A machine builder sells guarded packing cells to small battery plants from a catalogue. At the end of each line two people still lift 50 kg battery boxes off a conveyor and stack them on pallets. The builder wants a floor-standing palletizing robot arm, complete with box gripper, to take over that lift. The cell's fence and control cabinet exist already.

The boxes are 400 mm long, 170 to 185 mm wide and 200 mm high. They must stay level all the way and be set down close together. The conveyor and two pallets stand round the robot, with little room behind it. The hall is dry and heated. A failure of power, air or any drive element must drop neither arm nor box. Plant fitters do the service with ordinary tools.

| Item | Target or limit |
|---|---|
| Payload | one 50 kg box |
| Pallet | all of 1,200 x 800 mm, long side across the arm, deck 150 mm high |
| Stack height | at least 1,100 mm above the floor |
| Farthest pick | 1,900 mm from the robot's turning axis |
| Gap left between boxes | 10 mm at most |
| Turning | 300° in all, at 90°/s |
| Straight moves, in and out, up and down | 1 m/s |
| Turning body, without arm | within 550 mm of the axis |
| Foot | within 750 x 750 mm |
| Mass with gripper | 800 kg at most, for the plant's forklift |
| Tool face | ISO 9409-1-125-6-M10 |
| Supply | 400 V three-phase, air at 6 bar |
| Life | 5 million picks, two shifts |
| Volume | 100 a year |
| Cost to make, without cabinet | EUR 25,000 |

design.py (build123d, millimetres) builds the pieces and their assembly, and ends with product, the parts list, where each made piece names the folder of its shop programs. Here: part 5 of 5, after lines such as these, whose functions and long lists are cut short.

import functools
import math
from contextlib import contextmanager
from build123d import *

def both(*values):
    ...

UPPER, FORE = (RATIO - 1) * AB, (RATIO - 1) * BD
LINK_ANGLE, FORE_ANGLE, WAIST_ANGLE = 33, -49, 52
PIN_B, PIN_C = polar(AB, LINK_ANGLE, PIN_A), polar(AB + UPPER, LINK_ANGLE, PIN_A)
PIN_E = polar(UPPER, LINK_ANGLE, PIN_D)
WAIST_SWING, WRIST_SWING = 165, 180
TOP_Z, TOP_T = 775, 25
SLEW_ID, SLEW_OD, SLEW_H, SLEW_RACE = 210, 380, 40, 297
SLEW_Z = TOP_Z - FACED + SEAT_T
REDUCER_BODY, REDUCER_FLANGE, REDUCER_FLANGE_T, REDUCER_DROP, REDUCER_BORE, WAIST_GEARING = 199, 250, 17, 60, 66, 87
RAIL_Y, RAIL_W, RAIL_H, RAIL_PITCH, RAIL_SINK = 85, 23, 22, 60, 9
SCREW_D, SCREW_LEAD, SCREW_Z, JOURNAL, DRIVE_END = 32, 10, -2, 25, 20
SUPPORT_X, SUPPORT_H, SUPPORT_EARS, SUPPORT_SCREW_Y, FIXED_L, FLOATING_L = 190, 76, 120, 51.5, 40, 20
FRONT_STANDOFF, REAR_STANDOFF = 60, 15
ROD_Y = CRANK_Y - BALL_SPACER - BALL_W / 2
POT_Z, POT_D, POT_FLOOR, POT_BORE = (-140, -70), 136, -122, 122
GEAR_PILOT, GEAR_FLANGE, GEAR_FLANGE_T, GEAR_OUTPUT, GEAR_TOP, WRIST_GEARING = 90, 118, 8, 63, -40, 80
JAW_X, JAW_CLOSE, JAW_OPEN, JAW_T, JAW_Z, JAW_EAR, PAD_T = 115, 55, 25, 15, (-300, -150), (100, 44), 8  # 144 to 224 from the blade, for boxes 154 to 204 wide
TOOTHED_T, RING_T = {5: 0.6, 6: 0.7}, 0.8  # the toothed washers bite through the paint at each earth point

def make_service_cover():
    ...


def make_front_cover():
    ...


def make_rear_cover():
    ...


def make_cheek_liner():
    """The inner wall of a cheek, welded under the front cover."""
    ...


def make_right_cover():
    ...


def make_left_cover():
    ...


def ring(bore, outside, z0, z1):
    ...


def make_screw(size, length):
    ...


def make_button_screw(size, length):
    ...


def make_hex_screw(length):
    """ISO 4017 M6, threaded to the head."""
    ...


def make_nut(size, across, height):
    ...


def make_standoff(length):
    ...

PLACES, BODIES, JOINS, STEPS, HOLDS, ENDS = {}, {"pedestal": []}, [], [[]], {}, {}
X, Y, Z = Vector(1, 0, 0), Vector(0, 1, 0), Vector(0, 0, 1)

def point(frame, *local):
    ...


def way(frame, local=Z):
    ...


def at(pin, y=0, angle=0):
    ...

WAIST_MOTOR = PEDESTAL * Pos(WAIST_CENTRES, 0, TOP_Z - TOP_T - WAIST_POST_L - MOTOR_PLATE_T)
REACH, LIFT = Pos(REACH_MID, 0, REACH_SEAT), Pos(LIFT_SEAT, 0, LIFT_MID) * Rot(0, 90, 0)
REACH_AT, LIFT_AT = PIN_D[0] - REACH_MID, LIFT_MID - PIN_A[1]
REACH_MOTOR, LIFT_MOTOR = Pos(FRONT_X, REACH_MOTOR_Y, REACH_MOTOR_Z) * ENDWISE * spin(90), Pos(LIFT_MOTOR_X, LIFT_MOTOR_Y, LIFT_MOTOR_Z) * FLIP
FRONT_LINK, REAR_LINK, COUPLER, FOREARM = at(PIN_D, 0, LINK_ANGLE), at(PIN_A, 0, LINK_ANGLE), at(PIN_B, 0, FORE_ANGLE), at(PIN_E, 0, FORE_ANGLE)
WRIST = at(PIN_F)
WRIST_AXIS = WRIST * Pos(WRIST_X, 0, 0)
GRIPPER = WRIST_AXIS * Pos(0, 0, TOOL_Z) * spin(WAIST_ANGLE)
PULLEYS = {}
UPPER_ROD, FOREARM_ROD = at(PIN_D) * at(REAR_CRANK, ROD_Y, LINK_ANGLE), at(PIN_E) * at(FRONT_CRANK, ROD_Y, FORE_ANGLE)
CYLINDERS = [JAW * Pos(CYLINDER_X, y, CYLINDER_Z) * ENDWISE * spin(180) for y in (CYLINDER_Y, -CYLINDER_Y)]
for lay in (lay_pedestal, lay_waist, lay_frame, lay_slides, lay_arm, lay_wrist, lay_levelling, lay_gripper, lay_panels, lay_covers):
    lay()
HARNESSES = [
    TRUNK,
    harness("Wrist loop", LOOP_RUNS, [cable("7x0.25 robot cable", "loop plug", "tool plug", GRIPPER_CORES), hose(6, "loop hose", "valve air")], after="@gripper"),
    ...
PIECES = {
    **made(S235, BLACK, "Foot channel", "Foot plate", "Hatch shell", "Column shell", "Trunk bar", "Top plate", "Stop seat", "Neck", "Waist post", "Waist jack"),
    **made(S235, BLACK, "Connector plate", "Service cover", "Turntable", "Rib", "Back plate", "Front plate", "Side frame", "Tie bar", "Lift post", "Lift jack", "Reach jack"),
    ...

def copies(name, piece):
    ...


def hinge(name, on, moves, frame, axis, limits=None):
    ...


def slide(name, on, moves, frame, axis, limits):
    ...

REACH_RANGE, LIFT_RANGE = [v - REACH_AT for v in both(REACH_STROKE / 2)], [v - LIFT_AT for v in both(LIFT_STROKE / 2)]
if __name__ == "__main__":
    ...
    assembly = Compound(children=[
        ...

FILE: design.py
        *copies("Union nut", make_nut(14, 19, 4)),  # Union nut
        *copies("Toothed washer M6", ring(6.4, 11, 0, TOOTHED_T[6])),  # Toothed washer M6
        *copies("Service cover", make_service_cover()),  # Service cover
        *copies("Standoff 60", make_standoff(FRONT_STANDOFF)),  # Standoff 60
        *copies("Standoff 15", make_standoff(REAR_STANDOFF)),  # Standoff 15
        *copies("Standoff 120", make_standoff(120)),  # Standoff 120
        *copies("Front cover", make_front_cover()),  # Front cover
        *copies("Cheek liner", make_cheek_liner()),  # Cheek liner
        *copies("Rear cover", make_rear_cover()),  # Rear cover
        *copies("Right cover", make_right_cover()),  # Right cover
        *copies("Cover washer", ring(6.4, 18, 0, 1.6)),  # Cover washer
        *copies("Left cover", make_left_cover()),  # Left cover
        *copies("Screw M16x35", make_screw(16, 35)),  # Screw M16x35
        *copies("Button screw M5x8", make_button_screw(5, 8)),  # Button screw M5x8
        *copies("Screw M5x40", make_screw(5, 40)),  # Screw M5x40
        *copies("Screw M8x20", make_screw(8, 20)),  # Screw M8x20
        *copies("Screw M8x30", make_screw(8, 30)),  # Screw M8x30
        *copies("Hex screw M6x40", make_hex_screw(40)),  # Hex screw M6x40
        *copies("Screw M12x50", make_screw(12, 50)),  # Screw M12x50
        *copies("Screw M12x65", make_screw(12, 65)),  # Screw M12x65
        *copies("Screw M5x16", make_screw(5, 16)),  # Screw M5x16
        *copies("Screw M8x60", make_screw(8, 60)),  # Screw M8x60
        *copies("Screw M6x25", make_screw(6, 25)),  # Screw M6x25
        *copies("Screw M8x25", make_screw(8, 25)),  # Screw M8x25
        *copies("Screw M5x20", make_screw(5, 20)),  # Screw M5x20
        *copies("Button screw M8x20", make_button_screw(8, 20)),  # Button screw M8x20
        *copies("Screw M8x45", make_screw(8, 45)),  # Screw M8x45
        *copies("Screw M6x16", make_screw(6, 16)),  # Screw M6x16
        *copies("Button screw M6x12", make_button_screw(6, 12)),  # Button screw M6x12
        *copies("Screw M8x16", make_screw(8, 16)),  # Screw M8x16
        *copies("Screw M12x40", make_screw(12, 40)),  # Screw M12x40
        *copies("Screw M8x35", make_screw(8, 35)),  # Screw M8x35
        *copies("Screw M10x30", make_screw(10, 30)),  # Screw M10x30
        *copies("Button screw M10x60", make_button_screw(10, 60)),  # Button screw M10x60
        *copies("Button screw M10x35", make_button_screw(10, 35)),  # Button screw M10x35
        *copies("Screw M6x20", make_screw(6, 20)),  # Screw M6x20
        *copies("Screw M5x12", make_screw(5, 12)),  # Screw M5x12
        *copies("Button screw M6x14", make_button_screw(6, 14)),  # Button screw M6x14
        *copies("Screw M3x12", make_screw(3, 12)),  # Screw M3x12
        *copies("Button screw M6x20", make_button_screw(6, 20)),  # Button screw M6x20
        *copies("Button screw M8x25", make_button_screw(8, 25)),  # Button screw M8x25
        *copies("Screw M8x90", make_screw(8, 90)),  # Screw M8x90
        *copies("Screw M4x10", make_screw(4, 10)),  # Screw M4x10
        *copies("Screw M3x8", make_screw(3, 8)),  # Screw M3x8
        *copies("Screw M4x8", make_screw(4, 8)),  # Screw M4x8
        *copies("Hex screw M6x30", make_hex_screw(30)),  # Hex screw M6x30
        *copies("Button screw M6x16", make_button_screw(6, 16)),  # Button screw M6x16
    ])

    product = {
        "name": "Four-axis pantograph palletizing robot",
        "yearly": 100,
        "pieces": PIECES,
        "bodies": BODIES,
        "joins": JOINS,

        "joints": [
            hinge("waist", "pedestal", "turret", Pos(0, 0, SLEW_Z + SLEW_H / 2), Z, [WAIST_ANGLE + v for v in both(WAIST_SWING)]),
            hinge("waist input", "pedestal", "waist input", Pos(0, 0, TOP_Z - 40), Z),
            hinge("waist rotor", "pedestal", "waist rotor", WAIST_MOTOR, Z),
            slide("reach", "turret", "reach carriage", REACH * Pos(REACH_AT, 0, RAIL_H), X, REACH_RANGE),
            hinge("reach screw", "turret", "reach screw", REACH * Pos(SUPPORT_X, 0, SCREW_Z), X),
            hinge("reach rotor", "turret", "reach rotor", REACH_MOTOR, X),
            slide("lift", "turret", "lift carriage", LIFT * Pos(LIFT_AT, 0, RAIL_H), -Z, LIFT_RANGE),  # the carriage goes down as the wrist goes up
            hinge("lift screw", "turret", "lift screw", LIFT * Pos(SUPPORT_X, 0, SCREW_Z), -Z),
            hinge("lift rotor", "turret", "lift rotor", LIFT_MOTOR, -Z),
            hinge("pin D", "reach carriage", "front link", FRONT_LINK, Y),
            hinge("pin A", "lift carriage", "rear link", REAR_LINK, Y),
            hinge("coupler", "front link", "coupler", FRONT_LINK, Y),
            hinge("elbow", "front link", "forearm", FOREARM, Y),
            hinge("pin F", "forearm", "wrist", WRIST, Y),
            hinge("triangle", "front link", "triangle", at(PIN_E, ROD_Y), Y),
            hinge("upper rod", "reach carriage", "upper rod", UPPER_ROD, Y),
            hinge("forearm rod", "triangle", "forearm rod", FOREARM_ROD, Y),
            hinge("wrist", "wrist", "gripper", WRIST_AXIS * Pos(0, 0, POT_FLOOR), Z, both(WRIST_SWING)),
            hinge("wrist rotor", "wrist", "wrist rotor", WRIST_AXIS, Z),
            slide("jaw", "gripper", "jaw", CYLINDERS[0], way(CYLINDERS[0]), [-JAW_CLOSE, JAW_OPEN]),
        ],
        "loops": [
            {"between": ["coupler", "rear link"], "at": at(PIN_B).position, "axis": Y},
            {"between": ["forearm", "rear link"], "at": at(PIN_C).position, "axis": Y},
            {"between": ["upper rod", "triangle"], "at": point(UPPER_ROD, UPPER, 0, 0), "axis": Y},
            {"between": ["forearm rod", "wrist"], "at": point(FOREARM_ROD, FORE, 0, 0), "axis": Y},
        ],
        "couples": [
            {"follows": "waist input", "drive": "waist", "ratio": -WAIST_GEARING, "between": ["Reducer input-1", "Reducer output-1"], "unit": True},
            {"follows": "waist rotor", "drive": "waist input", "between": PULLEYS["waist"], "belt": "Waist belt-1"},
            {"follows": "lift screw", "drive": "lift", "ratio": -360 / SCREW_LEAD, "between": ["Lift ball screw-1", "Lift ball nut-1"], "unit": True},
            {"follows": "lift rotor", "drive": "lift screw", "between": PULLEYS["lift"], "belt": "Lift belt-1"},
            {"follows": "reach screw", "drive": "reach", "ratio": -360 / SCREW_LEAD, "between": ["Reach ball screw-1", "Reach ball nut-1"], "unit": True},
            {"follows": "reach rotor", "drive": "reach screw", "between": PULLEYS["reach"], "belt": "Reach belt-1"},
            {"follows": "wrist rotor", "drive": "wrist", "ratio": WRIST_GEARING, "between": ["Gearbox input-1", "Gearbox output-1"], "unit": True},
        ],
        "stops": [{"joint": "jaw", "at": end, "between": ["Piston rod-1", "Cylinder-1"]} for end in (-JAW_CLOSE, JAW_OPEN)],  # waist, reach and lift halt short of their switches and buffers; the wrist is limited by the controller alone
        "drives": [  # each peak is the limit set in the servo drive, well under what the motor gives
            {"joint": "waist", "by": ["Servo 2 kW-1", "Servo 2 kW rotor-1"], "rated": 980, "peak": 1500, "speed": 90, "brake": True},  # 9.5 N m x 1.5 x 87 x 0.8
            {"joint": "reach", "by": ["Servo 2 kW-2", "Servo 2 kW rotor-2"], "rated": 7600, "peak": 11000, "speed": 220, "brake": True},  # 9.5 N m x 1.5 x 2 pi / 10 mm x 0.85
            {"joint": "lift", "by": ["Servo 3 kW-1", "Servo 3 kW rotor-1"], "rated": 11400, "peak": 16000, "speed": 220, "brake": True},  # 14.3 N m likewise
            {"joint": "wrist", "by": ["Servo 750 W-1", "Servo 750 W rotor-1"], "rated": 100, "peak": 160, "speed": 180, "brake": True},  # held to the gearbox's rating
            # Two cylinders on 4 bar pull the box against the fixed blade: 2 x 2240 N x 0.42 holds 50 kg at 3.8 g.
            *[{"joint": "jaw", "by": [f"Cylinder-{k}", f"Piston rod-{k}"], "rated": 1120, "peak": 1120, "speed": 200} for k in (1, 2)],
        ],
        "tools": [{"on": "Head plate-1", "at": point(GRIPPER, 0, 0, sum(JAW_Z) / 2), "payload_kg": 50}],  # with the gripper, 87 kg at the flange
        "harnesses": HARNESSES,
        "order": STEPS[0],
        "show": [
            {"move": {"jaw": 10 - JAW_CLOSE}, "seconds": 0.3},
            {"move": {"lift": 140, "reach": -40}, "seconds": 1},
            {"move": {"waist": -100, "wrist": 90, "reach": -100}, "seconds": 1.4},
            {"move": {"lift": -45, "reach": -60}, "seconds": 1.1},
            {"move": {"jaw": JAW_OPEN}, "seconds": 0.3},
            {"move": {"lift": 90, "reach": 20}, "seconds": 0.9},
            {"move": {"waist": 0, "wrist": 0, "reach": 0, "lift": 0, "jaw": 0}, "seconds": 1.4},
        ],
        "carries": [{"on": ["Jaw-1", "Blade-1"], "newtons": 490}],
        "stands": False,
        "mounted": [f"Foot channel-{k}" for k in (1, 2, 3, 4)],
        "spec": {"grams": 695000, "volts": 400, "mates": [["Tool flange-1", "PCD 125"]]},
    }
